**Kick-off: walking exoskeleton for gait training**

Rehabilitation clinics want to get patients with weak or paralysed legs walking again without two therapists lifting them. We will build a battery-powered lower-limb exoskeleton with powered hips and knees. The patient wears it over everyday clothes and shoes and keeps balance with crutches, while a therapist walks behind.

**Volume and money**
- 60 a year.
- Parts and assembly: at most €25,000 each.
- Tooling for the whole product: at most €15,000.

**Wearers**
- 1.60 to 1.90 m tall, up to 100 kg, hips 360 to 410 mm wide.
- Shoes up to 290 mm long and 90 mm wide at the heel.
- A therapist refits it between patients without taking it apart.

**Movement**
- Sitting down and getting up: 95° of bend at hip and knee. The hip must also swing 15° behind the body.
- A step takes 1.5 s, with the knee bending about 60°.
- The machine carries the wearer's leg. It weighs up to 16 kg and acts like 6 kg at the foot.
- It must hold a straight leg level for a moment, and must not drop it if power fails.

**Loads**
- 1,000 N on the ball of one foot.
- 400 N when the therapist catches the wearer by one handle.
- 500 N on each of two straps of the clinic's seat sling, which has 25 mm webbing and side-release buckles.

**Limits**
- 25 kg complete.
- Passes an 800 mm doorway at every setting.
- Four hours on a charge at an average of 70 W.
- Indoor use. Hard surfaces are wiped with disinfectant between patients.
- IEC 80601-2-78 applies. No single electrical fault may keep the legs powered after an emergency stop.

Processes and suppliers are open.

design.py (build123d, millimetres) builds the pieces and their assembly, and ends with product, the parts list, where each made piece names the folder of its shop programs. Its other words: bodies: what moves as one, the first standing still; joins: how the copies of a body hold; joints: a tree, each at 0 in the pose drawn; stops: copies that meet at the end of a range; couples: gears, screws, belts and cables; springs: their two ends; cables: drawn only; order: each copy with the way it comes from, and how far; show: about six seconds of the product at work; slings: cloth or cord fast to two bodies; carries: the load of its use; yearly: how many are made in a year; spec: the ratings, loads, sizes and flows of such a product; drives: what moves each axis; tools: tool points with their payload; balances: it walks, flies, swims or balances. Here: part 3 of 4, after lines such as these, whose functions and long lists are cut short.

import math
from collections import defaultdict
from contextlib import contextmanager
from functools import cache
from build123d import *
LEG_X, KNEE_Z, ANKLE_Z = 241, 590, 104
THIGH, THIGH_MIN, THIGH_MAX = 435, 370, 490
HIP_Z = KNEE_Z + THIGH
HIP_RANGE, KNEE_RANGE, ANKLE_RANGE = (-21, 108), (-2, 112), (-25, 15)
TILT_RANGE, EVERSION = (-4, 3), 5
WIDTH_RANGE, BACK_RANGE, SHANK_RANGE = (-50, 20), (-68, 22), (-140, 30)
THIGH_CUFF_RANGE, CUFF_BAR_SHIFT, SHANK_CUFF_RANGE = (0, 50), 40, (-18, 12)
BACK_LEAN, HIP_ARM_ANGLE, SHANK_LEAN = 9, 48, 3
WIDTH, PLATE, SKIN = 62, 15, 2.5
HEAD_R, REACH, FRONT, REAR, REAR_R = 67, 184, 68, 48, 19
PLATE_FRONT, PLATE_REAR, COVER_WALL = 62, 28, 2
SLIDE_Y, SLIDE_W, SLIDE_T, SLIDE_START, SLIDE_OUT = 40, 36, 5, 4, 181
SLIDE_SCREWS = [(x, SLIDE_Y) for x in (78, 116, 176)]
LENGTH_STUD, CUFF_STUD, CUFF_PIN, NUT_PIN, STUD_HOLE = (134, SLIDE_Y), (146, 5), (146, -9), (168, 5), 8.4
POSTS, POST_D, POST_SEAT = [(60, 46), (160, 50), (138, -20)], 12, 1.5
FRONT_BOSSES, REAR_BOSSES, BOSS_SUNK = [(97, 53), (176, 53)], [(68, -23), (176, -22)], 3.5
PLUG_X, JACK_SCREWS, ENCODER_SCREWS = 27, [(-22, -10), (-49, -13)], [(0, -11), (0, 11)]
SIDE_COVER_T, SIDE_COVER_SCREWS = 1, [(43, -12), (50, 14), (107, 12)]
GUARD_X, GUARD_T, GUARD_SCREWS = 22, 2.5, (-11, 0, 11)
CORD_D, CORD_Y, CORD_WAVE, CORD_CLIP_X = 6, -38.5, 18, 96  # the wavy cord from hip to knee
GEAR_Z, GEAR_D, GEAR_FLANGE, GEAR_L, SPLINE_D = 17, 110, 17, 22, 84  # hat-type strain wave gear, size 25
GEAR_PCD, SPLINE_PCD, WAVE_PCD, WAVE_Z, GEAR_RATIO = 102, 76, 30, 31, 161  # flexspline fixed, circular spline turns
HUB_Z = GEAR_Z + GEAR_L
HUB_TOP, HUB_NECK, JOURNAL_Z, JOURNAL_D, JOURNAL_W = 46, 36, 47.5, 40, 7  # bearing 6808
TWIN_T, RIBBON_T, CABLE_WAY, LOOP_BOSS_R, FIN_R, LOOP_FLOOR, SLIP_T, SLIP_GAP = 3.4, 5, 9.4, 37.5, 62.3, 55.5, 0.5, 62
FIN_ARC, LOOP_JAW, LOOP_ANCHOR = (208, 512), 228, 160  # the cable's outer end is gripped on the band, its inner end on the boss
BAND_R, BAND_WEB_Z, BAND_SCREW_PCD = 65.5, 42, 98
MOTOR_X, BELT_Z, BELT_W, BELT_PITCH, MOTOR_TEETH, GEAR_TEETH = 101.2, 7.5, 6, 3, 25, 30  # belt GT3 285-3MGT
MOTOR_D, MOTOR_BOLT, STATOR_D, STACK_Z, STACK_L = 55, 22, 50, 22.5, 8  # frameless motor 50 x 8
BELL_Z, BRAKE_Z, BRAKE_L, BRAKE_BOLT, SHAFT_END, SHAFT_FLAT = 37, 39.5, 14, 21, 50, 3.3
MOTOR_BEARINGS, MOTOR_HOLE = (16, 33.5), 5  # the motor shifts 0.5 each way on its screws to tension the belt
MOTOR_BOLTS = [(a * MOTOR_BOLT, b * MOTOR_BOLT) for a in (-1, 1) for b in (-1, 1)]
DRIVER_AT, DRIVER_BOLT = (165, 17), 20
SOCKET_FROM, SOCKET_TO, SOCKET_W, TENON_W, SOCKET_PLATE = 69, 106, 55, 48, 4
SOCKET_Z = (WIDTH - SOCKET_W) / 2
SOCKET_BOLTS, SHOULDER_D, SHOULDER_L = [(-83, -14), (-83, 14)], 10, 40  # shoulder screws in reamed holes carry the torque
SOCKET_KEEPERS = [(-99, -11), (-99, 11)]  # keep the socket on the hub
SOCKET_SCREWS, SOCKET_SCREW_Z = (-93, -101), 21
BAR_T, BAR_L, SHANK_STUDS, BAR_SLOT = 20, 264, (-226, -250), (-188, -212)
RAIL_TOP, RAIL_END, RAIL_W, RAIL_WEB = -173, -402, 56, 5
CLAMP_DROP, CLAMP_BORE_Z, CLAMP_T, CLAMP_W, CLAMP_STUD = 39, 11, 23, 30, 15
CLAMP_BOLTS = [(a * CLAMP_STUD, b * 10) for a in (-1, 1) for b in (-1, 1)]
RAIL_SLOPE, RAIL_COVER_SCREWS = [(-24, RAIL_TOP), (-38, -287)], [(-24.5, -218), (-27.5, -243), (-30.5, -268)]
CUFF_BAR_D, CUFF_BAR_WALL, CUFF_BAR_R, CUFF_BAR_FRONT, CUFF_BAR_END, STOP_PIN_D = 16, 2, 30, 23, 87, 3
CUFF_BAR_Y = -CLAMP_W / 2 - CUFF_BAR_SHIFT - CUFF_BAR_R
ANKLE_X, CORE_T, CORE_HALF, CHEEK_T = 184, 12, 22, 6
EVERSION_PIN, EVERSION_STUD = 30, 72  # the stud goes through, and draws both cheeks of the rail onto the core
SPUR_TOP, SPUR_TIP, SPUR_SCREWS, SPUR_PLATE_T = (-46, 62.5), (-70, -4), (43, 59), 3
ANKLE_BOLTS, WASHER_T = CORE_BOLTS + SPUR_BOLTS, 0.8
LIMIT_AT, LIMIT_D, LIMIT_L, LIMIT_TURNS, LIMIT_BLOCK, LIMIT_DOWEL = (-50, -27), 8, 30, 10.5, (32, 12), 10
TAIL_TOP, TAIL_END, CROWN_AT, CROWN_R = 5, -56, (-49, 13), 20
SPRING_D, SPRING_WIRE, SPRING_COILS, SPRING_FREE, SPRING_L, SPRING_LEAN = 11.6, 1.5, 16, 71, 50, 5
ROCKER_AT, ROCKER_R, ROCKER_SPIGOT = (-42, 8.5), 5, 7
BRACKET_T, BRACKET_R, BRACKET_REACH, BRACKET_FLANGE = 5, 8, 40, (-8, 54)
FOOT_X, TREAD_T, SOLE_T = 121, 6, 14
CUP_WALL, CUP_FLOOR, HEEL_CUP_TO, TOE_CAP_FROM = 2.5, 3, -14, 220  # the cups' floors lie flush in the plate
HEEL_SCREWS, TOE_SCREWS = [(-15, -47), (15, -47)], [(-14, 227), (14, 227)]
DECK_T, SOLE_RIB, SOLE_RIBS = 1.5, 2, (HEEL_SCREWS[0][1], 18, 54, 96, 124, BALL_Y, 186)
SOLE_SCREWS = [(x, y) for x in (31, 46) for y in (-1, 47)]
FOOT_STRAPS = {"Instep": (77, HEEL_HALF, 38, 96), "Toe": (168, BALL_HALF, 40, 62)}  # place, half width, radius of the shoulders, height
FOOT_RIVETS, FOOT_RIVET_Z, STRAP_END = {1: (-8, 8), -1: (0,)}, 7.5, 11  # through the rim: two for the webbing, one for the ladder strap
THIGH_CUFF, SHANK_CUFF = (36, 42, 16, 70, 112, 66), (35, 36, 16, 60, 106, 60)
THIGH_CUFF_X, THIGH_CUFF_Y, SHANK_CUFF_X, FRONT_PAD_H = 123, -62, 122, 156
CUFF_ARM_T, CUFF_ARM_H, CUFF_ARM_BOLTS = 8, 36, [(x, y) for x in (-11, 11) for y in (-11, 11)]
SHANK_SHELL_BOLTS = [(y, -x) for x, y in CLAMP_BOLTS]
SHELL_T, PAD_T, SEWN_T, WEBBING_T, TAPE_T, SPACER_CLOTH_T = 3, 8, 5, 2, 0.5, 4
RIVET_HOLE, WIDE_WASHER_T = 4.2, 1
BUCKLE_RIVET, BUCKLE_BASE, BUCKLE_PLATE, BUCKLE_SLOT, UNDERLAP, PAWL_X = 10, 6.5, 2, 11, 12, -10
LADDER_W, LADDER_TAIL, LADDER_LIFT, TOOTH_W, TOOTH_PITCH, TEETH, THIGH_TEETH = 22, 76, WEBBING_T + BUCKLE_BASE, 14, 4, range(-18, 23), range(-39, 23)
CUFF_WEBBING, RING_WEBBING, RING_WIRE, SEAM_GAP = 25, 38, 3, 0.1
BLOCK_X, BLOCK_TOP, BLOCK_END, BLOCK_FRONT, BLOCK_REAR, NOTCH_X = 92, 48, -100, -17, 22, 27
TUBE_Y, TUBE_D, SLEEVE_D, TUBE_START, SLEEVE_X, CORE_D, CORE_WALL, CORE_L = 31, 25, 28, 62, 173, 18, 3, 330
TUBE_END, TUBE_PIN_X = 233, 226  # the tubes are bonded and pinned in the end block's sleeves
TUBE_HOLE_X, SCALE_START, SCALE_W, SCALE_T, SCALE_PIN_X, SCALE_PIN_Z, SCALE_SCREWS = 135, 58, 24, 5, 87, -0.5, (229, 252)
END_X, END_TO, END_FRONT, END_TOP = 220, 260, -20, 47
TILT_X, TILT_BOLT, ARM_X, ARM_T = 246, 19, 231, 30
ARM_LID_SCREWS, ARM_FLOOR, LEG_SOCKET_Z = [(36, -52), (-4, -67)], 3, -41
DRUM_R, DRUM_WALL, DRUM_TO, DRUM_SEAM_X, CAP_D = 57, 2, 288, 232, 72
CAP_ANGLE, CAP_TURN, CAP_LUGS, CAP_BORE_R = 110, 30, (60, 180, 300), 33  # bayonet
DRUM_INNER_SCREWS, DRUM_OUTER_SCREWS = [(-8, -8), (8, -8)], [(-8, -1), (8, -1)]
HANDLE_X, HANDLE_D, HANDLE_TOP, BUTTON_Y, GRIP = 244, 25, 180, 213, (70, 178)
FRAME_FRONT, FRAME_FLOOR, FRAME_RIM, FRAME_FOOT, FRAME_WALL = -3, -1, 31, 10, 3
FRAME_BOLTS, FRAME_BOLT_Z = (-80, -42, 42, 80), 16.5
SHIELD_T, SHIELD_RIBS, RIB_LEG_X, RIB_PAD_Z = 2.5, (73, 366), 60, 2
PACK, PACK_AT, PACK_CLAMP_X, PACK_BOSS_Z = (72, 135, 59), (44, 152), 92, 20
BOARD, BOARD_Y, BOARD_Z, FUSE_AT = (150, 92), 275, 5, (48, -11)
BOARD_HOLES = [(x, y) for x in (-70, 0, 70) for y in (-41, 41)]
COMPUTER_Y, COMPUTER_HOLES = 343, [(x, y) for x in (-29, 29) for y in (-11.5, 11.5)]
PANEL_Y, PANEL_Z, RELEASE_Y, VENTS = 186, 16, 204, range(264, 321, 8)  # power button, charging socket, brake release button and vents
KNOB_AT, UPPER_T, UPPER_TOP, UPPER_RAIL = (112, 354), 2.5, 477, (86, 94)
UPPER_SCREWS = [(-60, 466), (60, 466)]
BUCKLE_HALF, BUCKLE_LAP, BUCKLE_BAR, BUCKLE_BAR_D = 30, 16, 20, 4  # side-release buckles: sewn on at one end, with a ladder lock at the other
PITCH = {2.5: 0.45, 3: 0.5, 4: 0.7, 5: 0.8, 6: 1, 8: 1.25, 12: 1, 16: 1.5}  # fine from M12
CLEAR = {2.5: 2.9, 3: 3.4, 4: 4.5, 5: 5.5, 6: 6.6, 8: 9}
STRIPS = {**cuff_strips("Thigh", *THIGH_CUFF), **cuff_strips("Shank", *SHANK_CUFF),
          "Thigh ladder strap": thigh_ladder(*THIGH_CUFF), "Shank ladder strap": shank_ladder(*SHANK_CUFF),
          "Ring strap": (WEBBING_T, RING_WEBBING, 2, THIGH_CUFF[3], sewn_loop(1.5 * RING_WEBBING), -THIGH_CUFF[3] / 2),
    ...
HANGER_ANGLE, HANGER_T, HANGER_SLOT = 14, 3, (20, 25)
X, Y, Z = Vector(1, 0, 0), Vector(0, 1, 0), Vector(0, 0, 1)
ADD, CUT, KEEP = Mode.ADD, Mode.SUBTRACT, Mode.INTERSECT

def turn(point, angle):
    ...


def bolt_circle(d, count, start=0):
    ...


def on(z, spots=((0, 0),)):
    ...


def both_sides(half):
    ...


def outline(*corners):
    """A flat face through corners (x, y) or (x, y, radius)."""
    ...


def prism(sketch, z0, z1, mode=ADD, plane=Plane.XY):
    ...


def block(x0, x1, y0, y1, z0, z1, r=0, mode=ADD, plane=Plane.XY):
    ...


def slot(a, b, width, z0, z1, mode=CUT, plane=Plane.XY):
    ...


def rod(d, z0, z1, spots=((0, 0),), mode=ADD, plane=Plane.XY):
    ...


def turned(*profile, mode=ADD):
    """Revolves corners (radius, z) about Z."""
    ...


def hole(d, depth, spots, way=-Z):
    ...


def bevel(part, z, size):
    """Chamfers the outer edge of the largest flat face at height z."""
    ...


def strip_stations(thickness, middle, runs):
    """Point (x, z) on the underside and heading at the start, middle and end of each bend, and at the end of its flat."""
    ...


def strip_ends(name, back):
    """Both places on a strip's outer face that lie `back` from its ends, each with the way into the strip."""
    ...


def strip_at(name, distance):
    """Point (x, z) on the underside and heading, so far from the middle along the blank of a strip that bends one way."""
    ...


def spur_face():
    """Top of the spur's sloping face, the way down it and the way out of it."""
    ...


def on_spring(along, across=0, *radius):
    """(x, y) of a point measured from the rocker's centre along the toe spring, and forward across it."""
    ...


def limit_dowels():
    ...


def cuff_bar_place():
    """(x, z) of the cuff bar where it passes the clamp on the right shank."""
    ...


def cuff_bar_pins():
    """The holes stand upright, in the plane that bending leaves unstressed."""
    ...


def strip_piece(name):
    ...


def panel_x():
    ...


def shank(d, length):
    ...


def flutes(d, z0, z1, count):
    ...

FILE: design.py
def make_flat_nut():
    with BuildPart() as part:
        turned((3, 0), (9, 0, 1), (9, 6, 1), (3, 6))
        flutes(18, 0, 6, 12)
    return part.part


@cache
def make_knurled_nut(d, head_d, height):
    with BuildPart() as part:
        turned((d / 2, 0), (1.1 * d, 0), (1.1 * d, 3), (head_d / 2, 3), (head_d / 2, height, 1), (d / 2, height))
        flutes(head_d, 3, height, 12)
    return part.part


def make_coach_bolt():
    with BuildPart() as part:
        turned((0, 2.8), (4, 2.8, 5), (6.5, 0.4), (6.5, 0), (2.5, 0), *shank(5, 16))
        block(-2.55, 2.55, -2.55, 2.55, -2.3, 0, 0.6)
    return part.part


@cache
def make_cam_lever(d, stud, length):
    """Shut: the thrust washer bears on z = 0, the stud points to -z and the handle to +x."""
    washer, r, half = 0.6 * d, 1.3 * d, 1.1 * d
    axle = washer + r
    with BuildPart() as part:
        prism(outline((0, axle + 0.6 * d), (0.25 * length, axle + 0.1 * d, 3 * d), (0.7 * length, axle + 0.8 * d, 0.6 * length), (length, 0.6 * axle), (length - 0.3 * d, 0.6 * axle - 0.5 * d),
                      (0.68 * length, axle + 0.1 * d, 0.55 * length), (0.25 * length, axle - 0.7 * d, 3 * d), (0, axle - 0.8 * d)), -2 * d, 2 * d, plane=Plane.XZ)
        prism(outline((0, -0.8 * d), (0.3 * length, -0.9 * d, 40), (0.7 * length, -1.6 * d, 20), (length, -1.6 * d, 1.4 * d), (length, 1.6 * d, 1.4 * d), (0.7 * length, 1.6 * d, 20),
                      (0.3 * length, 0.9 * d, 40), (0, 0.8 * d)), 0, 5 * d, KEEP)
        rod(2 * r, -half, half, [(0, axle - 0.3)], plane=Plane.XZ)
        rod(1.1 * d, -half - 1, half + 1, [(0, axle)], plane=Plane.XZ)
        turned((0, washer), (1.5 * d, washer, 1), (1.5 * d, 0), (d / 2, 0), *shank(d, stud))
    return part.part


@cache
def make_dowel(d, length):
    with BuildPart() as part:
        turned((0, 0), (0.4 * d, 0), (d / 2, 0.1 * d), (d / 2, length - 0.1 * d), (0.4 * d, length), (0, length))
    return part.part


@cache
def make_rivet(grip):
    with BuildPart() as part:
        turned((0, 2.4), (2.6, 2.4, 2.5), (3.5, 0), (2, 0), (2, -grip), (3.5, -grip), (2.6, -grip - 2.4, 2.5), (0, -grip - 2.4))
    return part.part


@cache
def make_ring(bore, outside, z0, z1):
    """Bearing rings, inserts, magnets, pads, washers and grips; the coil spring is drawn as its envelope"""
    with BuildPart() as part:
        turned((bore / 2, z0), (outside / 2, z0), (outside / 2, z1), (bore / 2, z1))
    return part.part


def make_o_ring():
    with BuildPart() as part:
        Torus(32.75, 0.75)
    return part.part


def make_flexspline():
    """The hat with the outer ring of the crossed roller bearing."""
    with BuildPart() as part:
        turned((30.5, GEAR_Z), (GEAR_D / 2, GEAR_Z), (GEAR_D / 2, GEAR_Z + GEAR_FLANGE), (SPLINE_D / 2 + 0.05, GEAR_Z + GEAR_FLANGE), (SPLINE_D / 2 + 0.05, GEAR_Z + 2),
               (31.1, GEAR_Z + 2), (31.1, HUB_Z - 0.5), (30.5, HUB_Z - 0.5))
        hole(CLEAR[4], GEAR_FLANGE, on(GEAR_Z, bolt_circle(GEAR_PCD, 12)), Z)
    return part.part


def make_circular_spline():
    with BuildPart() as part:
        turned((31.2, GEAR_Z + 2.1), (SPLINE_D / 2, GEAR_Z + 2.1), (SPLINE_D / 2, HUB_Z), (31.2, HUB_Z))
        hole(4, 9, on(HUB_Z, bolt_circle(SPLINE_PCD, 12, 15)))
    return part.part


def make_wave_generator():
    with BuildPart() as part:
        turned((12, WAVE_Z), (30.45, WAVE_Z), (30.45, WAVE_Z + 6.3), (12, WAVE_Z + 6.3))
        hole(3, 6.3, on(WAVE_Z, bolt_circle(WAVE_PCD, 4)), Z)
    return part.part


def pulley_radius(teeth):
    return teeth * BELT_PITCH / (2 * math.pi) - 0.38  # 3MGT


def pulley(teeth, top, flanged):
    r = pulley_radius(teeth)
    with BuildPart() as part:
        rod(2 * r, BELT_Z - 0.3, BELT_Z + BELT_W + 0.3)
        rod(1.8, 0, PLATE, bolt_circle(2 * r - 0.7, teeth), CUT)
        for z in (BELT_Z - 0.9, BELT_Z + BELT_W + 0.3) if flanged else ():
            rod(2 * r + 4, z, z + 0.6)
        rod(10.4, BELT_Z, top)
        rod(8.04, 0, top, mode=CUT)
        block(SHAFT_FLAT + 0.02, 4.2, -2.4, 2.4, BELT_Z - 0.3, PLATE - 0.5)
    return part.part


def make_motor_pulley():
    return pulley(MOTOR_TEETH, PLATE - 0.5, True)


def make_gear_pulley():
    return pulley(GEAR_TEETH, PLATE, False)

def make_belt():
    slope = math.degrees(math.asin((pulley_radius(GEAR_TEETH) - pulley_radius(MOTOR_TEETH)) / MOTOR_X))
    with BuildPart() as part:
        with BuildSketch(Plane.XY.offset(BELT_Z)):
            for back, mode in ((1.2, ADD), (0, CUT)):
                large = [Vector(*turn((pulley_radius(GEAR_TEETH) + back, 0), a)) for a in (90 - slope, 180, slope - 90)]
                small = [Vector(*turn((pulley_radius(MOTOR_TEETH) + back, 0), a)) + X * MOTOR_X for a in (slope - 90, 0, 90 - slope)]
                add(Face(Wire([Edge.make_three_point_arc(*large), Edge.make_line(large[2], small[0]), Edge.make_three_point_arc(*small), Edge.make_line(small[2], large[0])])), mode=mode)
        extrude(amount=BELT_W)
    return part.part


def make_stator():
    with BuildPart() as part:
        turned((15.3, STACK_Z - 4), (23.5, STACK_Z - 4, 2), (23.5, STACK_Z), (STATOR_D / 2, STACK_Z), (STATOR_D / 2, STACK_Z + STACK_L), (23.5, STACK_Z + STACK_L),
               (23.5, STACK_Z + STACK_L + 4, 2), (15.3, STACK_Z + STACK_L + 4))
    return part.part


def make_brake():
    with BuildPart() as part:
        turned((8, BRAKE_Z), (24, BRAKE_Z), (24, BRAKE_Z + BRAKE_L), (8, BRAKE_Z + BRAKE_L), (8, BRAKE_Z + 4.1), (18, BRAKE_Z + 4.1), (18, BRAKE_Z + 1.9), (8, BRAKE_Z + 1.9))
        hole(CLEAR[3], BRAKE_L, on(BRAKE_Z, bolt_circle(2 * BRAKE_BOLT, 2)), Z)
    return part.part


def make_brake_disc():
    with BuildPart() as part:
        turned((4.02, BRAKE_Z + 1.5), (7, BRAKE_Z + 1.5), (7, BRAKE_Z + 2), (17.5, BRAKE_Z + 2), (17.5, BRAKE_Z + 4), (7, BRAKE_Z + 4), (7, BRAKE_Z + 8), (4.02, BRAKE_Z + 8))
        block(SHAFT_FLAT + 0.02, 4.2, -2.4, 2.4, BRAKE_Z + 1.5, BRAKE_Z + 8)
    return part.part


def make_motor_encoder():
    z = BRAKE_Z + BRAKE_L
    with BuildPart() as part:
        block(-25, 25, -11, 11, z, z + 1.6, 4)
        block(8, 15, 4, 10, z, z + 4.4)
        hole(3.2, 1.6, on(z, bolt_circle(2 * BRAKE_BOLT, 2)), Z)
    return part.part


def make_joint_encoder():
    with BuildPart() as part:
        rod(30, WIDTH - 6.5, WIDTH - 3)
        hole(3, 3.5, on(WIDTH - 3, [(0, -11), (0, 11)]))
    return part.part


def make_servo_driver():
    with BuildPart() as part:
        block(-10, 14, -DRIVER_BOLT - 3.5, DRIVER_BOLT + 3.5, 0, 3, 2)
        block(-9, 13, -15, 15, 3, 10)
        block(-10, 14, -16, 16, 10, 11.6)
        for x0, x1, y0, y1, top in ((-9, 1, -15, -7, 20), (-9, 1, -5, 3, 20), (-9, -1, 5, 15, 19), (6, 12, -14, -6, 16), (6, 12, -4, 4, 16), (6, 12, 6, 14, 16)):
            block(x0, x1, y0, y1, 11.6, top)  # keyed sockets: bus out, bus in, motor, brake and both encoders
        hole(CLEAR[3], 3, on(3, [(0, -DRIVER_BOLT), (0, DRIVER_BOLT)]))
    return part.part


def make_tube_plug():
    r, bore = CUFF_BAR_D / 2, CUFF_BAR_D / 2 - CUFF_BAR_WALL
    root, rib = bore - 0.5, bore + 0.02
    with BuildPart() as part:  # its two soft ribs, 12.6 across when free, are drawn as the tube's bore folds them
        turned((0, 2), (r, 2, 1.5), (r, 0), (root, 0), (root, -0.6), (rib, -0.6), (rib, -1.4), (root, -2.3), (rib, -2.3), (rib, -3.1), (root, -4), (0, -4))
    return part.part


def make_inspection_plug():
    with BuildPart() as part:
        turned((0, 0.3), (4, 0.3), (4.5, 0.8), (6.5, 0.8), (6.5, 0), (4.7, 0), (4.7, -SKIN - 0.1), (5.2, -SKIN - 0.1), (4.4, -SKIN - 2), (3.8, -SKIN - 2), (3.8, -0.6), (0, -0.6))
    return part.part


def make_ladder_strap(name, counts=TEETH):
    teeth = []
    for distance in (k * TOOTH_PITCH - PAWL_X for k in counts):
        (p, heading), s = strip_at(name, abs(distance)), math.copysign(1, distance)
        straight = distance < 0 and STRIPS[name][-1] == -LADDER_TAIL
        teeth.append((Pos(distance, 0) if straight else Pos(s * p.X, p.Y) * Rot(Z=s * heading)) * outline((0, 0.6), (-3, 0.6), (-3, 0.2), (0, -1)))
    with BuildPart() as part:
        add(strip_piece(name))
        if STRIPS[name][-1] == -LADDER_TAIL:
            fillet(part.edges().filter_by(Axis.Z).group_by(Axis.X)[0], 9)
        prism(Compound(teeth), -TOOTH_W / 2, TOOTH_W / 2, plane=Plane.XZ)
    return part.part


@cache
def make_ratchet_buckle(slotted):
    half, way, strap_top = LADDER_W / 2 + 3, LADDER_W / 2 + 0.3, BUCKLE_BASE + WEBBING_T
    with BuildPart() as part:
        block(-21, 20, -half, half, 0, BUCKLE_BASE, 2)
        prism(outline((-19, BUCKLE_BASE), (-19, 13, 3), (-5, 20, 6), (21, 15, 2), (23, 12), (4, 11), (5, BUCKLE_BASE)), 0.5 - half, half - 0.5, plane=Plane.XZ)
        block(-15, 6, -6.5, 6.5, 13, 22, 4, CUT)
        rod(5, -half - 0.5, half + 0.5, [(-5, 12)], plane=Plane.XZ)
        prism(outline((-21, BUCKLE_BASE - 2), (-14, BUCKLE_BASE), (20, BUCKLE_BASE), (20, strap_top + 1.4), (-21, strap_top + 1.4)), -way, way, CUT, Plane.XZ)
        prism(outline((PAWL_X, strap_top), (PAWL_X, strap_top + 2), (PAWL_X - 5, strap_top + 2), (PAWL_X - 1, strap_top)), -6, 6, plane=Plane.XZ)  # the sprung pawl
        if slotted:
            webbing = CUFF_WEBBING / 2 + 0.5
            block(-2, 20, -webbing - 3.5, webbing + 3.5, 0, BUCKLE_BASE, 3)
            block(BUCKLE_SLOT - 5, 20, -webbing, webbing, 0, BUCKLE_BASE, mode=CUT)
            rod(BUCKLE_BAR_D, -webbing, webbing, [(BUCKLE_SLOT, BUCKLE_BAR_D / 2)], plane=Plane.XZ)
        else:
            hole(RIVET_HOLE, BUCKLE_BASE, [(BUCKLE_RIVET, 0, BUCKLE_BASE)])
            hole(8, BUCKLE_BASE - BUCKLE_PLATE, [(BUCKLE_RIVET, 0, BUCKLE_BASE)])
    return part.part


def make_strap_ring(webbing, r, back, slant, *_):
    """Origin under the clip's rivet, X to the shell's end. The ring hinges in its clip, but is drawn as one with it"""
    knuckle, half, neck = RING_WIRE / 2 + 1, webbing / 2 + 5, 9
    hinge = Vector(slant / 2 + 1, 0, knuckle)
    x, z = turn((0, r - SHELL_T + WEBBING_T + BUCKLE_BAR_D / 2), -45)
    bar = Vector(slant / 2 + x, 0, z - r)
    with BuildPart() as part:
        with BuildLine():
            FilletPolyline(hinge + Y * 2, hinge + Y * neck, bar + Y * half, bar - Y * half, hinge - Y * neck, hinge - Y * 2, radius=3)
        with BuildSketch(Plane(hinge + Y * 2, x_dir=X, z_dir=Y)):
            Circle(RING_WIRE / 2)
        sweep()
        rod(BUCKLE_BAR_D, -webbing / 2, webbing / 2, [(bar.X, bar.Z)], plane=Plane.XZ)
        prism(outline((-7, -6.5, 3), (hinge.X, -6.5), (hinge.X, 6.5), (-7, 6.5, 3)), 0, WEBBING_T)
        rod(2 * knuckle, -6.5, 6.5, [(hinge.X, hinge.Z)], plane=Plane.XZ)
        hole(RIVET_HOLE, WEBBING_T, on(WEBBING_T))
    return part.part


@cache
def make_side_buckle(webbing):
    half, way = webbing / 2 + 4, webbing / 2 + 0.3
    with BuildPart() as part:
        block(-BUCKLE_HALF, BUCKLE_HALF, -half, half, 0, 10, 3)
        bevel(part, 10, 2)
        block(-25, -21, -way, way, 2, 10, mode=CUT)
        for s in (-1, 1):
            slot((-8, s * half), (2, s * half), 10, 2, 10)
        block(10, 11, -half, half, 8, 10, mode=CUT)
        block(-17, 9, -half, half, 2.5, 7, mode=CUT)
        # Ladder lock: the webbing turns round the bar, and the nose pinches its tail.
        block(BUCKLE_BAR - 5, BUCKLE_BAR + 4, -way, way, 0, 10, mode=CUT)
        block(BUCKLE_BAR, BUCKLE_HALF, -way, way, 0, BUCKLE_BAR_D + WEBBING_T - 0.3, mode=CUT)
        rod(BUCKLE_BAR_D, -way, way, [(BUCKLE_BAR, BUCKLE_BAR_D / 2)], plane=Plane.XZ)
    return part.part


def make_slider(webbing):
    way = webbing / 2 + 0.3
    with BuildPart() as part:  # the webbing is woven through it, but drawn straight
        block(-12, 12, -way - 4, way + 4, -WEBBING_T, 3, 3)
        block(-12, 12, -way, way, -WEBBING_T, 0, mode=CUT)
        for s in (-1, 1):
            block(s * 2.5, s * 8, -way, way, 0, 3, mode=CUT)
    return part.part


def make_leg_socket():
    with BuildPart() as part:
        block(-5, 5, -9, 9, 0, 9, 2)
        slot((0, -3), (0, 3), 8.9, -3, 0, ADD)
        block(-3.5, 3.5, -7.5, 7.5, 2, 9, 1, CUT)
    return part.part


def make_leg_plug():
    with BuildPart() as part:
        block(-5, 5, -9, 9, 9, 21, 2)
        block(-3.5, 3.5, -7.5, 7.5, 2.5, 9, 1)
    return part.part


@cache
def make_button():
    with BuildPart() as part:
        turned((0, 7), (9.5, 6.5, 2), (9.5, 2), (11, 2), (11, 0), (8, 0), (8, -2.05), (8.7, -2.05), (8, -6), (8, -20), (0, -20))
    return part.part


def make_power_button():
    with BuildPart() as part:
        turned((0, 3), (4, 3), (4, 2), (7, 2, 1), (7, 0), (6, 0), (6, -10), (5, -10), (5, -16), (0, -16))
    return part.part


def make_release_button():
    with BuildPart() as part:
        turned((0, 2), (5.5, 2), (5.5, 5), (7, 5), (7, 0), (6, 0), (6, -10), (5, -10), (5, -16), (0, -16))
    return part.part


def make_charging_socket():
    with BuildPart() as part:
        turned((0, -7), (4.5, -7), (4.5, 2), (7, 2), (7, 0), (6, 0), (6, -10), (5, -10), (5, -16), (0, -16))
    return part.part


def make_battery_pack():
    with BuildPart() as part:
        block(-PACK[0] / 2, PACK[0] / 2, 0, PACK[2], -PACK[1] / 2, PACK[1] / 2, 5, plane=Plane.XZ)
    return part.part


def make_computer():
    with BuildPart() as part:
        block(-32.5, 32.5, -15, 15, 0, 1.4, 3)
        block(-14, 1, -7, 8, 1.4, 2.8)
        block(6, 18, -5, 7, 1.4, 3)
        block(-25, 25, -14, -9, 1.4, 10)
        hole(2.75, 1.4, on(1.4, COMPUTER_HOLES))
    return part.part


# ================================================================ Where each copy goes, on which body, and in which order
# Every thread in metal that isn't worked by hand gets medium thread lock.
places, bodies, benches, groups = defaultdict(list), defaultdict(list, back=[]), [[]], []
joins, joints, stops, couples, drives, cables, springs, slings, tools, soles = [], [], [], [], [], [], [], [], [], []
SCREW_NAMES = {"ISO4762": "Cap screw", "ISO7380": "Button screw", "ISO10642": "Countersunk screw"}
CAP, BUTTON, SUNK = SCREW_NAMES


class Frame:
    """A link's own axes. Those of a mirrored link are left-handed; a copy placed in them has its axis `flip` reversed."""

    def __init__(self, origin=(0, 0, 0), x=X, y=Y, z=Z):
        self.origin, self.axes = Vector(origin), (x, y, z)
        self.right_handed = x.cross(y).dot(z) > 0

    def way(self, v):
        return sum((axis * size for axis, size in zip(self.axes, Vector(v))), Vector())

    def point(self, p=(0, 0, 0)):
        return self.origin + self.way(p)

    def sub(self, at=(0, 0, 0), x=X, y=Y, z=Z):
        return Frame(self.point(at), self.way(x), self.way(y), self.way(z))

    def fit(self, piece, body, spots=((0, 0, 0),), z=Z, x=None, way=None, travel=40, flip="y", unit=False, **how):
        """Adds a copy at each spot as the next step, coming from `way` or as `how` says; unit: in one step with the piece before."""
        x = x or (X if abs(z.X) < 1e-6 else Y if abs(z.Y) < 1e-6 else Z)
        sign = {axis: 1 if self.right_handed or axis != flip else -1 for axis in "xz"}
        names = []
        for spot in spots:
            places[piece].append(Plane(self.point(spot), x_dir=self.way(x) * sign["x"], z_dir=self.way(z) * sign["z"]).location)
            names.append(f"{piece}-{len(places[piece])}")
        bodies[body] += names
        if unit:
            benches[-1][-1]["put"] += names
        else:
            straight = {} if "path" in how or "in_place" in how else {"from": self.way(way or z), "travel": travel}
            benches[-1].append({"put": list(names), **straight, **how})
        return names[0] if len(names) == 1 else names

    def screw(self, standard, d, length, body, spots, head=Z):
        return self.fit(f"{SCREW_NAMES[standard]} M{d}x{length}", body, spots, head, travel=length + 1)

    def bearing(self, number, fixed, turning, z, way=Z):
        return self.fit(f"Bearing {number} outer ring", fixed, on(z), way=way), self.fit(f"Bearing {number} inner ring", turning, on(z), unit=True)

    @contextmanager
    def group(self, name, way=Z, travel=60):
        """What is fitted inside is built aside, and then put in as one."""
        benches.append([])
        yield
        groups.append({"group": name, "steps": benches.pop()})
        benches[-1].append({"put": ["@" + name], "from": self.way(way), "travel": travel})

    def joint(self, name, kind, parent, child, at, axis, span=None, stop=(), **more):
        axis = self.way(axis) * (1 if self.right_handed or kind == "slide" else -1)
        joints.append({"name": name, "type": kind, "on": parent, "moves": child, "at": self.point(at), "axis": axis, **({"range": span} if span else {}), **more})
        stops.extend({"joint": name, "at": end, "between": pair} for end, pair in zip(span or (), stop))

    def route(self, body, *spots):
        """Points of a cable; its direction at each follows its neighbours."""
        return [(body, self.point(p)) for p in spots]


def cable(d, points, finish="black rubber"):
    ways = [(b[1] - a[1]).normalized() for a, b in zip(points, points[1:])]
    cables.append({"d": d, "finish": finish, "through": [[body, p, (a + b).normalized()] for (body, p), a, b in zip(points, ways[:1] + ways, ways + ways[-1:])]})


def twin_lead(d, points, across, first, last, pairs=1):
    """Pairs of leads that lie side by side `across`, and part to terminals `first` and `last` apart."""
    gaps = [first, *[across * (d + 0.6)] * (len(points) - 2), last]
    for k, colour in enumerate(("red", "black") * pairs):
        cable(d, [(body, p + gap * (pairs - 0.5 - k)) for (body, p), gap in zip(points, gaps)], f"{colour} plastic")


def join(kind, *pairs):
    joins.extend([a, b, kind] for a, b in pairs)


def side_plate(body, which):
    return next(name for name in bodies[body] if name.startswith(f"{which} plate"))


def raised(side):
    """The foot is off the floor for these moves."""
    return {f"{side} hip": 60, f"{side} knee": 60}


def build_drive(m, name, case, output, arm_angle, speed):
    """One hip or knee: motor, belt, strain wave gear and output hub between two side plates. Gives the hub's frame."""
    wave, rotor, hand, knee = f"{name} input", f"{name} rotor", "A" if m.right_handed else "B", name.endswith("knee")
    hub, motor = m.sub(x=X.rotate(Axis.Z, arm_angle), y=Y.rotate(Axis.Z, arm_angle)), m.sub((MOTOR_X, 0, 0))
    outer = m.fit(f"Outer plate {hand}", case)
    belt = m.fit("Belt", case)  # laid in slack and held open through its window; the motor's flanged pulley is tilted into it
    with m.group(f"{name} gear"):
        m.fit("Flexspline", case)
        spline, generator = hub.fit("Circular spline", output, unit=True), m.fit("Wave generator", wave, unit=True)
        input_shaft = m.fit("Input shaft", wave, way=-Z)
        m.screw(CAP, 3, 8, wave, on(WAVE_Z - 3, bolt_circle(WAVE_PCD, 4)), -Z)
        gear_seat = m.fit("Gear seat", case, way=-Z)
        seat_bearing = m.bearing(688, case, wave, PLATE, -Z)
        gear_pulley = m.fit("Gear pulley", wave, way=-Z)
        end_bearing = m.bearing(686, case, wave, BELT_Z - 6, -Z)
    m.screw(BUTTON, 4, 25, case, on(GEAR_Z + GEAR_FLANGE, bolt_circle(GEAR_PCD, 12)))
    join("press", (end_bearing[1], input_shaft), (seat_bearing[1], input_shaft))
    join("glue", (gear_pulley, input_shaft), (seat_bearing[0], gear_seat))  # retaining compound; the pulley is driven by its flat
    with m.group(f"{name} motor"):
        housing, stator = motor.fit("Motor housing", case), motor.fit("Stator", case)
        with m.group(f"{name} rotor"):
            shaft, magnets = motor.fit("Motor shaft", rotor), motor.fit("Rotor", rotor)
            low, high = (motor.bearing(688, case, rotor, z, way) for z, way in zip(MOTOR_BEARINGS, (-Z, Z)))
        motor.fit("End bell", case)
        motor.fit("Brake", case)
        disc = motor.fit("Brake disc", rotor, unit=True)
        join("glue", (stator, housing), (magnets, shaft), (low[0], housing), (motor.fit("Encoder target", rotor, on(SHAFT_END)), shaft))
        motor.fit("Motor encoder", case)  # inductive, so the brake's field doesn't disturb it
        motor.screw(CAP, 3, 20, case, on(BRAKE_Z + BRAKE_L + 1.6, bolt_circle(2 * BRAKE_BOLT, 2)))
        motor_pulley = motor.fit("Motor pulley", rotor, way=-Z)
    motor.screw(CAP, 4, 30, case, on(BRAKE_Z, MOTOR_BOLTS))
    join("press", (low[1], shaft), (high[1], shaft))
    join("glue", (disc, shaft), (motor_pulley, shaft))
    hub.fit("O-ring", output, on(HUB_Z + 0.575))
    with hub.group(f"{name} hub", travel=45):
        flange = hub.fit("Output hub", output)
        join("press", (m.bearing(6808, case, output, JOURNAL_Z)[1], flange))
        hub.fit("Joint band" if knee else f"Hip band {hand}", output, way=-Z)
        hub.screw(SUNK, 3, 6, output, on(HUB_Z, bolt_circle(BAND_SCREW_PCD, 3)), -Z)
    hub.screw(CAP, 4, 10, output, on(HUB_TOP - 4, bolt_circle(SPLINE_PCD, 12, 15)))
    join("glue", (hub.fit("Encoder magnet", output, on(JOURNAL_Z + JOURNAL_W - 2.5)), flange))
    if not knee:
        join("glue", (hub.fit("Slip disc", output, on(HUB_TOP), x=X.rotate(Axis.Z, LOOP_JAW + 7 - SLIP_GAP / 2)), flange))  # on transfer tape
    driver = m.sub((*DRIVER_AT, PLATE))
    driver.fit("Servo driver", case)
    driver.screw(CAP, 3, 8, case, on(3, [(0, -DRIVER_BOLT), (0, DRIVER_BOLT)]))
    m.fit("Post", case, on(PLATE - POST_SEAT, POSTS))
    m.fit("Length sleeve", case, on(PLATE - POST_SEAT, [LENGTH_STUD]))
    m.fit("Cuff sleeve", case, on(0, [CUFF_STUD]), travel=WIDTH)
    m.screw(SUNK, 5, 25, case, on(SLIDE_T, POSTS[:2]), -Z)
    with m.group(f"{name} front cover", Y):
        m.fit("Front cover", case, flip="z", spots=on(0 if m.right_handed else WIDTH))
        m.fit("Band guard", case, [(GUARD_X, FRONT - COVER_WALL, WIDTH / 2)], -Y)
        m.screw(BUTTON, 2.5, 5, case, [(GUARD_X, FRONT, WIDTH / 2 + z) for z in GUARD_SCREWS], Y)
    m.fit("Rear cover", case, way=-Y, travel=70, flip="z", spots=on(0 if m.right_handed else WIDTH))
    with m.group(f"{name} inner side", travel=20):
        inner = m.fit(f"Inner plate {hand}" if knee else f"Hip inner plate {hand}", case)
        if not knee:
            join("glue", (m.fit("Slip disc", case, on(LOOP_FLOOR), -Z, X.rotate(Axis.Z, LOOP_ANCHOR + 10 + SLIP_GAP / 2)), inner))
        m.fit("Joint encoder", case, way=-Z)
        m.screw(SUNK, 3, 6, case, on(WIDTH, ENCODER_SCREWS))
    m.screw(SUNK, 5, 25, case, on(WIDTH - SLIDE_T, POSTS[:2]) + on(WIDTH, POSTS[2:]))
    for face, out in ((0, -Z), (WIDTH, Z)):
        m.fit("Tapping screw 2.9x19", case, on(face - out.Z * (SLIDE_T + BOSS_SUNK), FRONT_BOSSES) + on(face - out.Z * BOSS_SUNK, REAR_BOSSES), out, travel=30)
    m.fit("Side cover", case, on(0 if m.right_handed else SIDE_COVER_T), way=-Z, flip="z")
    m.screw(BUTTON, 5, 25, case, on(0, POSTS[2:]), -Z)
    m.screw(BUTTON, 3, 6, case, on(0, SIDE_COVER_SCREWS + JACK_SCREWS), -Z)  # the last two plug the threads that jack the gear out
    join("snap", (m.fit("Inspection plug", case, [(PLUG_X, 0, 0)], -Z), outer))

    sense = 1 if knee else -1  # the knee's output turns on its housing, the hip's housing on its output
    m.joint(wave, "hinge", case, wave, (0, 0, PLATE + 2.5), Z * sense)
    motor.joint(rotor, "hinge", case, rotor, (0, 0, STACK_Z), Z * sense)
    couples.append({"follows": wave, "drive": name, "ratio": GEAR_RATIO, "between": [generator, spline], "unit": True})
    couples.append({"follows": rotor, "drive": wave, "between": [motor_pulley, gear_pulley], "belt": belt})
    # 0.30 N m x 193 x 70% = 40 N m rated, for walking; the peak is the gear's limit.
    # A leg held out level asks about 105 N m of the hip at the longest setting, which the motor gives only for seconds; in a pause the brake holds, up to 120 N m.
    drives.append({"joint": name, "by": [stator, magnets], "rated": 40, "peak": 120, "speed": speed, "brake": True})
    cable(3, m.route(case, (125, 0, 32.8), (132, 2, 32.8), (138, 15, 32), (146, 26, 31), (156, 27, 31)), "red plastic")
    cable(1.5, m.route(case, (124.5, -6, 45), (150, -6, 44), (168, 4, 42), (174, 7, 31)), "yellow plastic")
    cable(1.5, m.route(case, (116.2, 7, 56.5), (134, 13, 55), (150, 15, 51), (170, 17, 43), (174, 17, 31)), "grey plastic")
    cable(1.5, m.route(case, (15, 0, 57.5), (30, 0, 58), (48, 1, 58), (70, 15, 57), (100, 16, 57), (130, 16, 56.5), (150, 21, 51), (170, 27, 43), (174, 27, 31)), "grey plastic")
    return hub


def build_socket(hub, name, body):
    with hub.group(f"{name} socket", -X, 45):
        hub.fit("Inner cheek", body)
        for side in (Y, -Y):
            plate = hub.sub(side * (TENON_W / 2 + 0.1) + Z * (WIDTH / 2), X, Z, side)
            plate.fit("Socket plate", body)
            if side == Y:
                hub.fit("Outer cheek", body, way=-Z)
            plate.screw(SUNK, 3, 10, body, [(x, s * SOCKET_SCREW_Z, SOCKET_PLATE) for x in SOCKET_SCREWS for s in (-1, 1)])
    hub.screw(SUNK, 4, 20, body, on(WIDTH - SOCKET_Z, SOCKET_KEEPERS))


def build_ladder(c, kind, body, buckle):
    """c: under the buckle, X outward."""
    ladder = c.fit(f"{kind} ladder strap", body, on(LADDER_LIFT), -Z, -X, in_place="threaded")
    join("snap", (buckle, ladder))
    return ladder


def rivet_strap(c, body, strap, plate, thickness, spot, out):
    """spot: on the plate under the strap; a washer spreads the rivet's head over the strap."""
    c.fit("Wide washer M4", body, [spot + out * WEBBING_T], out, travel=10)
    rivet = c.fit(f"Rivet 4x{thickness + WEBBING_T + WIDE_WASHER_T}", body, [spot + out * (WEBBING_T + WIDE_WASHER_T)], out, travel=12)
    join("stake", (rivet, strap), (rivet, plate))


def build_cuff(c, kind, sizes, body, bolts):
    """c: on the shell's back, X outward, Y up, Z forward."""
    r, back, slant, side, _, pitch = sizes
    corner = slant * math.sqrt(0.5) + r
    depth, flank, middle = 2 * corner + side - SHELL_T, back / 2 + corner - SHELL_T + WEBBING_T, corner + side / 2
    shell = c.fit(f"{kind} shell", body, flip="x", travel=10)
    c.screw(BUTTON, 5, 10, body, on(SHELL_T, bolts))
    (outer, outer_way), (inner, inner_way) = strip_ends(f"{kind} shell", slant / 2)
    sewn = []
    for y in (-pitch / 2, pitch / 2):
        ring = c.fit(f"{kind} ring", body, [outer + Y * y], -outer_way, Y.cross(outer_way), travel=10)
        rivet_strap(c, body, ring, shell, SHELL_T, outer + Y * y, -outer_way)
        front = c.sub((0, y, depth + WEBBING_T))
        buckle = front.fit(f"{kind} buckle", body, travel=20)
        strap = c.fit(f"{kind} strap", body, [(flank, y, middle)], -X, Z, in_place="threaded")
        sewn += [strap, front.fit("Buckle pad", body, on(-WEBBING_T), in_place="threaded")]
        ladder = build_ladder(front, kind, body, buckle)
        join("tie", (strap, ring), (strap, buckle))  # each loop is closed by its seam
        if kind == "Thigh":
            ring = c.fit("Wide ring", body, [inner + Y * y], -inner_way, inner_way.cross(Y), travel=10)
            loop = c.fit("Ring strap", body, [(-flank, y, middle)], X, -Z, in_place="threaded")
            join("tie", (loop, ring))
            join("sew", (loop, ladder))
        rivet_strap(c, body, ring if kind == "Thigh" else ladder, shell, SHELL_T, inner + Y * y, -inner_way)
    join("glue", (c.fit(f"{kind} rear pad", body, on(SHELL_T), travel=10), shell))
    pad = c.fit(f"{kind} front pad", body, on(depth), -Z, travel=6)
    join("sew", *((pad, piece) for piece in sewn))


def build_foot(a, side, ankle, foot, limiter):
    """a: on the ankle's axis, X forward, Y up, Z outward. Gives the core."""
    outer = a.fit("Ankle outer cheek", ankle, on(CORE_T / 2 + (0 if a.right_handed else CHEEK_T)), flip="z")
    pin = a.fit("Dowel 10x24", ankle, on(-CORE_T / 2 - CHEEK_T), way=-Z)
    dowels = a.fit("Dowel 5x24", ankle, on(-CORE_T / 2 - CHEEK_T, limit_dowels()), way=-Z)
    core, spur = (a.fit(piece, ankle, way=-Z, flip="z") for piece in ("Ankle core", "Ankle spur"))
    a.fit("Limit block", ankle, on(-CORE_T / 2 if a.right_handed else CORE_T / 2), way=-Z, flip="z")
    with a.group(f"{side} foot bracket", -Z, 30):
        bracket = a.fit(f"Foot bracket {side}", foot, flip="z")
        join("glue", *((a.fit("Ankle bush", foot, z=out), bracket) for out in (Z, -Z)))  # retaining compound
    lean = Y.rotate(Axis.Z, -SPRING_LEAN)
    with a.group(f"{side} toe spring", -Z, 30):
        a.fit("Spring rocker", foot, on(0, [ROCKER_AT]), lean, Z)  # greased
        spring = a.fit("Toe spring", ankle, on(0, [ROCKER_AT]), lean, Z)
    springs.append({"copy": spring, "from": [foot, a.point(ROCKER_AT)], "to": [ankle, a.point(on_spring(SPRING_L))]})
    inner = a.fit("Ankle inner cheek", ankle, on(-CORE_T / 2 - (CHEEK_T if a.right_handed else 0)), way=-Z, flip="z")
    a.fit("Washer M4", ankle, on(-CORE_T / 2 - CHEEK_T, ANKLE_BOLTS), -Z)
    a.screw(BUTTON, 4, 25, ankle, on(-CORE_T / 2 - CHEEK_T - WASHER_T, ANKLE_BOLTS), -Z)
    join("press", *((dowel, cheek) for dowel in (pin, *dowels) for cheek in (outer, inner)))
    top, down, out = spur_face()
    face = a.sub(top, down, Z, out)
    face.fit("Spur plate", ankle)
    face.screw(SUNK, 3, 8, ankle, [(x, 0, SPUR_PLATE_T) for x in SPUR_SCREWS])
    tip = turn(CROWN_AT, ANKLE_RANGE[1])[1] - CROWN_R
    screw = a.fit("Limit screw", limiter, [(LIMIT_AT[0], tip - LIMIT_L, 0)], -Y, travel=14)
    joints.append({"name": f"{side} ankle limit", "type": "screw", "on": ankle, "moves": limiter, "at": a.point(LIMIT_AT), "axis": Z, "pitch": PITCH[LIMIT_D], "range": [0, LIMIT_TURNS * 360]})
    a.joint(f"{side} ankle", "hinge", ankle, foot, (0, 0, 0), Z, ANKLE_RANGE, ([bracket, core], [bracket, screw]), holds_by="load", after=raised(side))

    s = a.sub((0, TREAD_T - ANKLE_Z, FOOT_X - ANKLE_X), Z, X, Y)
    with s.group(f"{side} sole", -X, 40):
        plate = s.fit("Sole plate" if side == "right" else "Sole plate left", foot, flip="x")
        for piece, spots in (("Heel cup", HEEL_SCREWS), ("Toe cap", TOE_SCREWS)):
            s.fit(piece, foot, on(SOLE_T - CUP_FLOOR), flip="x")
            s.screw(SUNK, 4, 10, foot, on(SOLE_T, spots))
        for kind, (y, half, _, height) in FOOT_STRAPS.items():
            crown = s.sub((0, y, SOLE_T + height))
            webbing, buckle = crown.fit(f"{kind} strap", foot, z=-Z, way=Z), crown.fit("Foot buckle", foot)
            rivet_strap(crown, foot, webbing, buckle, BUCKLE_PLATE, X * BUCKLE_RIVET, -Z)
            for strap, (out, offsets) in zip((webbing, build_ladder(crown, kind, foot, buckle)), FOOT_RIVETS.items()):
                for dy in offsets:
                    rivet_strap(s, foot, strap, plate, SOLE_RIB, Vector(out * half, y + dy, FOOT_RIVET_Z), out * X)
    s.screw(SUNK, 5, 12, foot, on(-BRACKET_T, SOLE_SCREWS), -Z)
    join("glue", (s.fit("Tread", foot, on(-TREAD_T if s.right_handed else 0), way=-Z, flip="z"), plate))
    soles.append(plate)
    tools.append({"on": plate, "at": s.point((0, 0, SOLE_T)), "payload_kg": 6})  # the wearer's 16 kg leg, as it acts at the foot
    return core


def build_shank(w, side):
    """w: the world, with X outward on this side."""
    shank_body, lower, ankle, foot, carrier, cuff = (f"{side} {part}" for part in ("shank", "lower shank", "ankle block", "foot", "cuff bar", "shank cuff"))
    s = w.sub((LEG_X, 0, KNEE_Z - SOCKET_TO), X.rotate(Axis.Y, SHANK_LEAN), Y, Z.rotate(Axis.Y, SHANK_LEAN))
    s.fit("Shank bar", shank_body)
    holder = s.sub((BAR_T / 2, 0, -CLAMP_DROP), Z, Y, X)
    clamp = holder.fit("Bar clamp", shank_body)
    holder.screw(CAP, 5, 20, shank_body, on(8 - BAR_T, CLAMP_BOLTS), -Z)
    rail = s.fit(f"Shank rail {side}", lower, way=-X)
    s.fit("Nut bar", shank_body, [(-BAR_T / 2 - RAIL_WEB, 0, 0)], -X, Z, travel=50)
    levers = s.fit("Shank lever", shank_body, [(BAR_T / 2, 0, z) for z in SHANK_STUDS], X, -Y)
    s.fit(f"Rail cover {side}", lower, way=-X)
    s.fit("Tapping screw 2.9x13", lower, [(x, RAIL_W / 2, z) for x, z in RAIL_COVER_SCREWS], Y, travel=15)
    s.joint(f"{side} shank length", "slide", shank_body, lower, (-BAR_T / 2, 0, SHANK_STUDS[0]), -Z, SHANK_RANGE, [[rail, lever] for lever in reversed(levers)], holds_by=[f"Nut bar-{len(places['Nut bar'])}", rail], after=raised(side))

    a = w.sub((ANKLE_X, 0, ANKLE_Z), Y, Z, X)
    with a.group(f"{side} ankle and foot", -Z, 50):
        core = build_foot(a, side, ankle, foot, f"{side} limit screw")
    join("press", (a.fit("Dowel 6x55", ankle, [(-27.5, EVERSION_PIN, 0)], X, travel=58), core))
    lever = a.fit("Ankle lever", ankle, [(-RAIL_W / 2, EVERSION_STUD, 0)], -X, Y.rotate(Axis.X, 8), travel=66)  # its handle lies along the rail, clear of the cuff
    a.fit("Knurled nut M6", ankle, [(RAIL_W / 2, EVERSION_STUD, 0)], X)
    a.joint(f"{side} eversion", "hinge", lower, ankle, (0, EVERSION_PIN, 0), -X, (0, EVERSION), [[lever, rail]] * 2, holds_by=[lever, rail], after=raised(side))

    x, z = cuff_bar_place()
    bar = w.fit("Cuff bar", carrier, on(z), way=-Y, flip="z")
    slider = w.sub((SHANK_CUFF_X, CUFF_BAR_Y + CLAMP_BORE_Z, z), Z, -X, -Y)
    cuff_clamp = slider.fit("Bar clamp", cuff, way=-Y, travel=55)
    pins = w.fit("Stop pin", carrier, on(z - 11, cuff_bar_pins()), travel=24)
    plugs = [w.fit("Tube plug", carrier, [spot], out, travel=6) for spot, out in (((x, CUFF_BAR_FRONT, z), Y), ((CUFF_BAR_END, CUFF_BAR_Y, z), -X))]
    join("press", *((piece, bar) for piece in pins + plugs))
    for frame, body in ((holder, shank_body), (slider, cuff)):  # both handles lie downward, clear of the thigh cuff when the knee bends
        frame.fit("Clamp lever", body, [(CLAMP_STUD, 0, CLAMP_T)], x=-X)
    w.joint(f"{side} shank cuff depth", "slide", shank_body, carrier, (x, 0, z), Y, (0, CUFF_BAR_SHIFT), ([pins[0], clamp], [pins[1], clamp]), holds_by=[clamp, bar])
    w.joint(f"{side} shank cuff inward", "slide", carrier, cuff, (SHANK_CUFF_X, CUFF_BAR_Y, z), -X, SHANK_CUFF_RANGE, ([pins[2], cuff_clamp], [pins[3], cuff_clamp]), holds_by=[cuff_clamp, bar])
    build_cuff(w.sub((SHANK_CUFF_X, CUFF_BAR_Y + CLAMP_BORE_Z, z), X, Z, Y), "Shank", SHANK_CUFF, cuff, SHANK_SHELL_BOLTS)

def build_leg(w, side):
    """Gives the frames of the hip's housing and hub."""
    arm, upper, lower, shank_body, cuff = (f"{side} {part}" for part in ("hip arm", "upper thigh", "lower thigh", "shank", "thigh cuff"))
    hip, knee = (w.sub((LEG_X + WIDTH / 2, 0, z), along, Y, -X) for z, along in ((HIP_Z, -Z), (KNEE_Z, Z)))
    w.joint(f"{side} hip", "hinge", arm, upper, (LEG_X, 0, HIP_Z), X, HIP_RANGE)
    w.joint(f"{side} knee", "hinge", lower, shank_body, (LEG_X, 0, KNEE_Z), -X, KNEE_RANGE)
    knee_hub = build_drive(knee, f"{side} knee", lower, shank_body, 0, 180)
    slides = []
    for face, out in ((0, -Z), (WIDTH, Z)):
        slides.append(knee.fit("Thigh slide", lower, [(0, SLIDE_Y, face)], out))
        knee.screw(SUNK, 5, 12, lower, on(face, SLIDE_SCREWS), out)
    with w.group(f"{side} hip drive", Z, SLIDE_OUT):
        hip_hub = build_drive(hip, f"{side} hip", upper, arm, HIP_ARM_ANGLE, 150)
    lever = hip.fit("Thigh lever", upper, on(0.03, [LENGTH_STUD]), -Z, -X, travel=80)
    hip.fit("Knurled nut M8", upper, on(WIDTH, [LENGTH_STUD]))
    hip.joint(f"{side} thigh length", "slide", upper, lower, (*LENGTH_STUD, WIDTH / 2), X, (THIGH_MIN - THIGH, THIGH_MAX - THIGH), [[slides[0], lever]] * 2, holds_by=[slides[0], side_plate(upper, "Outer")], after=raised(side))

    guide = knee.fit("Dowel 6x14", lower, on(WIDTH - 8, [CUFF_PIN]))
    join("press", *((pin, side_plate(lower, "Inner")) for pin in (guide, knee.fit("Dowel 6x20", lower, on(WIDTH - 8, [NUT_PIN])))))
    seat_frame = knee.sub((CUFF_STUD[0], 0, WIDTH), -Z, Y, X)
    cuff_arm = seat_frame.fit("Cuff arm", cuff, way=-X, flip="z")
    lever = knee.fit("Cuff lever", lower, on(0, [CUFF_STUD]), -Z, -X if side == "left" else Y, travel=85)
    nut = knee.fit("Cuff nut", lower, on(WIDTH + CUFF_ARM_T, [CUFF_STUD]))
    seat_frame.joint(f"{side} thigh cuff depth", "slide", lower, cuff, (0, 0, 0), Y, THIGH_CUFF_RANGE, ([cuff_arm, lever], [cuff_arm, guide]), holds_by=[nut, cuff_arm])
    build_cuff(w.sub((THIGH_CUFF_X, THIGH_CUFF_Y, KNEE_Z + CUFF_STUD[0]), X, Z, Y), "Thigh", THIGH_CUFF, cuff, CUFF_ARM_BOLTS)

    build_socket(knee_hub, f"{side} knee", shank_body)
    with w.group(f"{side} lower leg", -Z, 45):
        build_shank(w, side)
    knee_hub.fit("Shank knob", shank_body, on(SOCKET_Z, SOCKET_BOLTS), -Z, travel=58)
    build_socket(hip_hub, f"{side} hip", arm)

    # The cord is set in five half waves, 310 long, between clips that stand 178 to 298 apart as the thigh's length is set. Nothing slides or pulls on a plug.
    middle, half_wave = WIDTH / 2, (THIGH - 2 * CORD_CLIP_X) / 5
    from_plug = lambda s: [(161, 2, middle), (160, -13, middle), (154, -26, middle), (140, -31.5, middle - 3 * s), (118, -31.5, middle - 10 * s), (CORD_CLIP_X, -32, middle - CORD_WAVE * s),
                           (CORD_CLIP_X - 15, -33, middle - 15 * s), (CORD_CLIP_X - 23, -35, middle), (CORD_CLIP_X - 15, -37, middle + 15 * s), (CORD_CLIP_X - 6, CORD_Y, middle + CORD_WAVE * s)]
    waves = [(CORD_CLIP_X + k * half_wave, CORD_Y, middle + CORD_WAVE * (1 if k % 2 else -1)) for k in range(6)]
    cable(CORD_D, hip.route(upper, *from_plug(-1), *waves[:3]) + hip.route(lower, *waves[3:]) + knee.route(lower, *reversed(from_plug(1))))
    return hip, hip_hub


def build_beam_end(b, side):
    """b: the back's frame with X outward. Gives the scale bar and the leg's socket."""
    slide, arm, rear = f"{side} beam end", f"{side} hip arm", BLOCK_REAR - SCALE_T
    end = b.fit(f"End block {side}", slide, flip="x")
    # The tubes cure while they stand in a centre block, which sets them parallel.
    join("glue", *((tube, end) for tube in b.fit("Beam tube", slide, [(0, y, 0) for y in (-TUBE_Y, TUBE_Y)], X, Z, way=-X, travel=65)))
    join("press", *((pin, end) for pin in b.fit("Tube pin", slide, [(TUBE_PIN_X, y, rear - 7.5) for y in (-TUBE_Y, TUBE_Y)])))
    join("press", (b.fit("Dowel 10x20", slide, [(TILT_X, 0, END_FRONT - 10)], way=-Z), end))
    with b.group(f"{side} hip arm", -Z, 20):
        hip_arm = b.fit(f"Hip arm {side}", arm, flip="x")
        socket = b.fit("Leg socket", arm, [(ARM_X + ARM_T - ARM_FLOOR, 0, LEG_SOCKET_Z)], -X)
        join("glue", (socket, hip_arm))
    bolts = b.screw(CAP, 8, 50, arm, [(TILT_X, y, rear) for y in (-TILT_BOLT, TILT_BOLT)])
    b.joint(f"{side} hip tilt", "hinge", slide, arm, (TILT_X, 0, END_FRONT), Z, TILT_RANGE, [[bolts[0], end]] * 2, holds_by=[hip_arm, end], after=raised(side))
    scale_bar = b.fit("Scale bar", slide, on(rear))
    b.screw(SUNK, 5, 12, slide, [(x, 0, BLOCK_REAR) for x in SCALE_SCREWS])
    b.fit(f"Inner drum {side}", slide, way=-X, travel=END_X, flip="x")
    b.screw(BUTTON, 4, 8, slide, [(END_X - DRUM_WALL, y, z) for y, z in DRUM_INNER_SCREWS], -X)
    drum = b.fit(f"Outer drum {side}", slide, way=X, flip="x")
    b.screw(BUTTON, 4, 8, slide, [(END_TO + DRUM_WALL, y, z) for y, z in DRUM_OUTER_SCREWS], X)
    bayonet = {"at": b.point(), "axis": X, "angle": -CAP_TURN}
    join("snap", (b.fit("Drum cap", slide, [(DRUM_TO - 2, 0, 0)], X, Y.rotate(Axis.X, CAP_ANGLE), turn=bayonet), drum))
    handle = b.fit("Handle", slide, [(HANDLE_X, END_TOP, 0)], Y)
    grip = b.fit("Grip", slide, [(HANDLE_X, GRIP[0], 0)], Y, travel=120)
    head = b.fit("Handle head", slide, [(HANDLE_X, HANDLE_TOP - 14, 0)], Y, Z)
    join("glue", (grip, handle), (head, handle))
    join("snap", (b.fit("Emergency button" if side == "right" else "Stop button", slide, [(HANDLE_X, BUTTON_Y, 14)]), head))
    return scale_bar, socket


def build_back_unit(b):
    b.fit("Back frame", "back", way=Y)
    b.screw(CAP, 6, 20, "back", [(x, BLOCK_TOP + FRAME_FOOT, FRAME_BOLT_Z) for x in FRAME_BOLTS], Y)
    b.fit("Power button", "back", [(panel_x(), PANEL_Y, PANEL_Z)], X)
    b.fit("Charging socket", "back", [(-panel_x(), PANEL_Y, PANEL_Z)], -X)
    b.fit("Release button", "back", [(-panel_x(), RELEASE_Y, PANEL_Z)], -X)
    b.fit("Main board", "back", [(0, BOARD_Y, BOARD_Z)])
    b.screw(CAP, 3, 8, "back", [(x, BOARD_Y + y, BOARD_Z + 1.6) for x, y in BOARD_HOLES])
    b.fit("Computer", "back", [(0, COMPUTER_Y, BOARD_Z)])
    b.screw(CAP, 2.5, 6, "back", [(x, COMPUTER_Y + y, BOARD_Z + 1.4) for x, y in COMPUTER_HOLES])
    packs = b.fit("Battery pack", "back", on(FRAME_FLOOR, both_sides([PACK_AT])))
    join("glue", *zip(b.fit("Pack pad", "back", on(FRAME_FLOOR + PACK[2], both_sides([PACK_AT]))), packs))
    b.fit("Pack cage", "back", [(0, PACK_AT[1], 0)])
    b.screw(CAP, 4, 12, "back", on(PACK_BOSS_Z + 4, both_sides([(PACK_CLAMP_X, PACK_AT[1])])))
    with b.group("shield"):
        shield = b.fit("Shield", "back")
        for piece, y in zip(("Lower shield rib", "Upper shield rib"), SHIELD_RIBS):
            rib = b.fit(piece, "back", way=-Z)
            join("glue", (rib, shield))
            join("press", *((insert, rib) for insert in b.fit("Insert M4", "back", on(RIB_PAD_Z, both_sides([(RIB_LEG_X, y)])), -Z)))  # knurled, melted in
    b.screw(SUNK, 4, 10, "back", on(FRAME_FRONT, both_sides([(RIB_LEG_X, y) for y in SHIELD_RIBS])), -Z)

    front = FRAME_FRONT - UPPER_T
    with b.group("upper back", Y, 60):
        frame = b.fit("Upper back frame", "upper back")
        inserts = [*b.fit("Insert M4", "upper back", on(FRAME_FRONT, UPPER_SCREWS), -Z), b.fit("Insert M6", "upper back", [(0, UPPER_SCREWS[0][1], FRAME_RIM - 3)])]
        join("press", *((insert, frame) for insert in inserts))  # knurled, melted in
        plate = b.fit("Upper back plate", "upper back", on(front), way=-Z)
        b.screw(BUTTON, 4, 8, "upper back", on(front, UPPER_SCREWS), -Z)
    bolts = b.fit("Coach bolt", "back", on(front, both_sides([KNOB_AT])), -Z)
    b.fit("Back knob", "back", on(FRAME_FRONT + 4, both_sides([KNOB_AT])))
    b.joint("back height", "slide", "back", "upper back", (0, KNOB_AT[1], FRAME_FRONT), Y, BACK_RANGE, [[plate, bolts[0]]] * 2, holds_by=[bolts[0], plate])
    pad = b.fit("Back pad", "upper back", on(front - SEWN_T), way=-Z)
    join("glue", (pad, plate))
    return pad, plate


def build_hanger(h):
    """h: on the stud, X down the strap. The webbing is sewn in a loop through the steel plate, and hitched round the buckle's bar."""
    span, top, middle = STRIPS["Hanger strap"][3], HANGER_SLOT[1] + 1.3, HANGER_T / 2
    plate = h.fit("Hanger plate", "back")
    buckle = h.fit("Seat buckle", "back", [(top + span + BUCKLE_BAR, 0, middle - BUCKLE_BAR_D / 2)], x=-X, unit=True)
    strap = h.fit("Hanger strap", "back", [(top + span / 2, 0, middle - BUCKLE_BAR_D / 2 - WEBBING_T)], in_place="threaded")
    join("tie", (strap, plate), (strap, buckle))


def build_shoulder(s, pad, anchor):
    """s: under the top of the padded strap, X up along it, Z forward. Gives that strap."""
    strap = s.fit("Shoulder strap", "upper back", travel=15)
    (end, heading), (turn_at, _) = (strip_stations(STRIPS[name][0], *STRIPS[name][3:5])[-1][k] for name, k in (("Shoulder strap", -1), ("Shoulder webbing", 0)))
    along, out = (Plane.XZ.from_local_coords(turn(v, heading)) for v in ((1, 0), (0, -1)))
    middle = Vector(end.X, 0, end.Y) + along * (BUCKLE_HALF - BUCKLE_LAP)
    buckle = s.fit("Shoulder buckle", "back", [middle], out, along)
    foot = (middle + along * BUCKLE_BAR - out * WEBBING_T).X - turn_at.X
    webbing = s.fit("Shoulder webbing", "back", [(foot, 0, WEBBING_T - UPPER_T - SEWN_T)], in_place="threaded")
    join("sew", (strap, pad), (strap, buckle), (webbing, anchor))
    join("tie", (webbing, buckle))
    slings.append([strap, "upper back", "back"])
    return strap
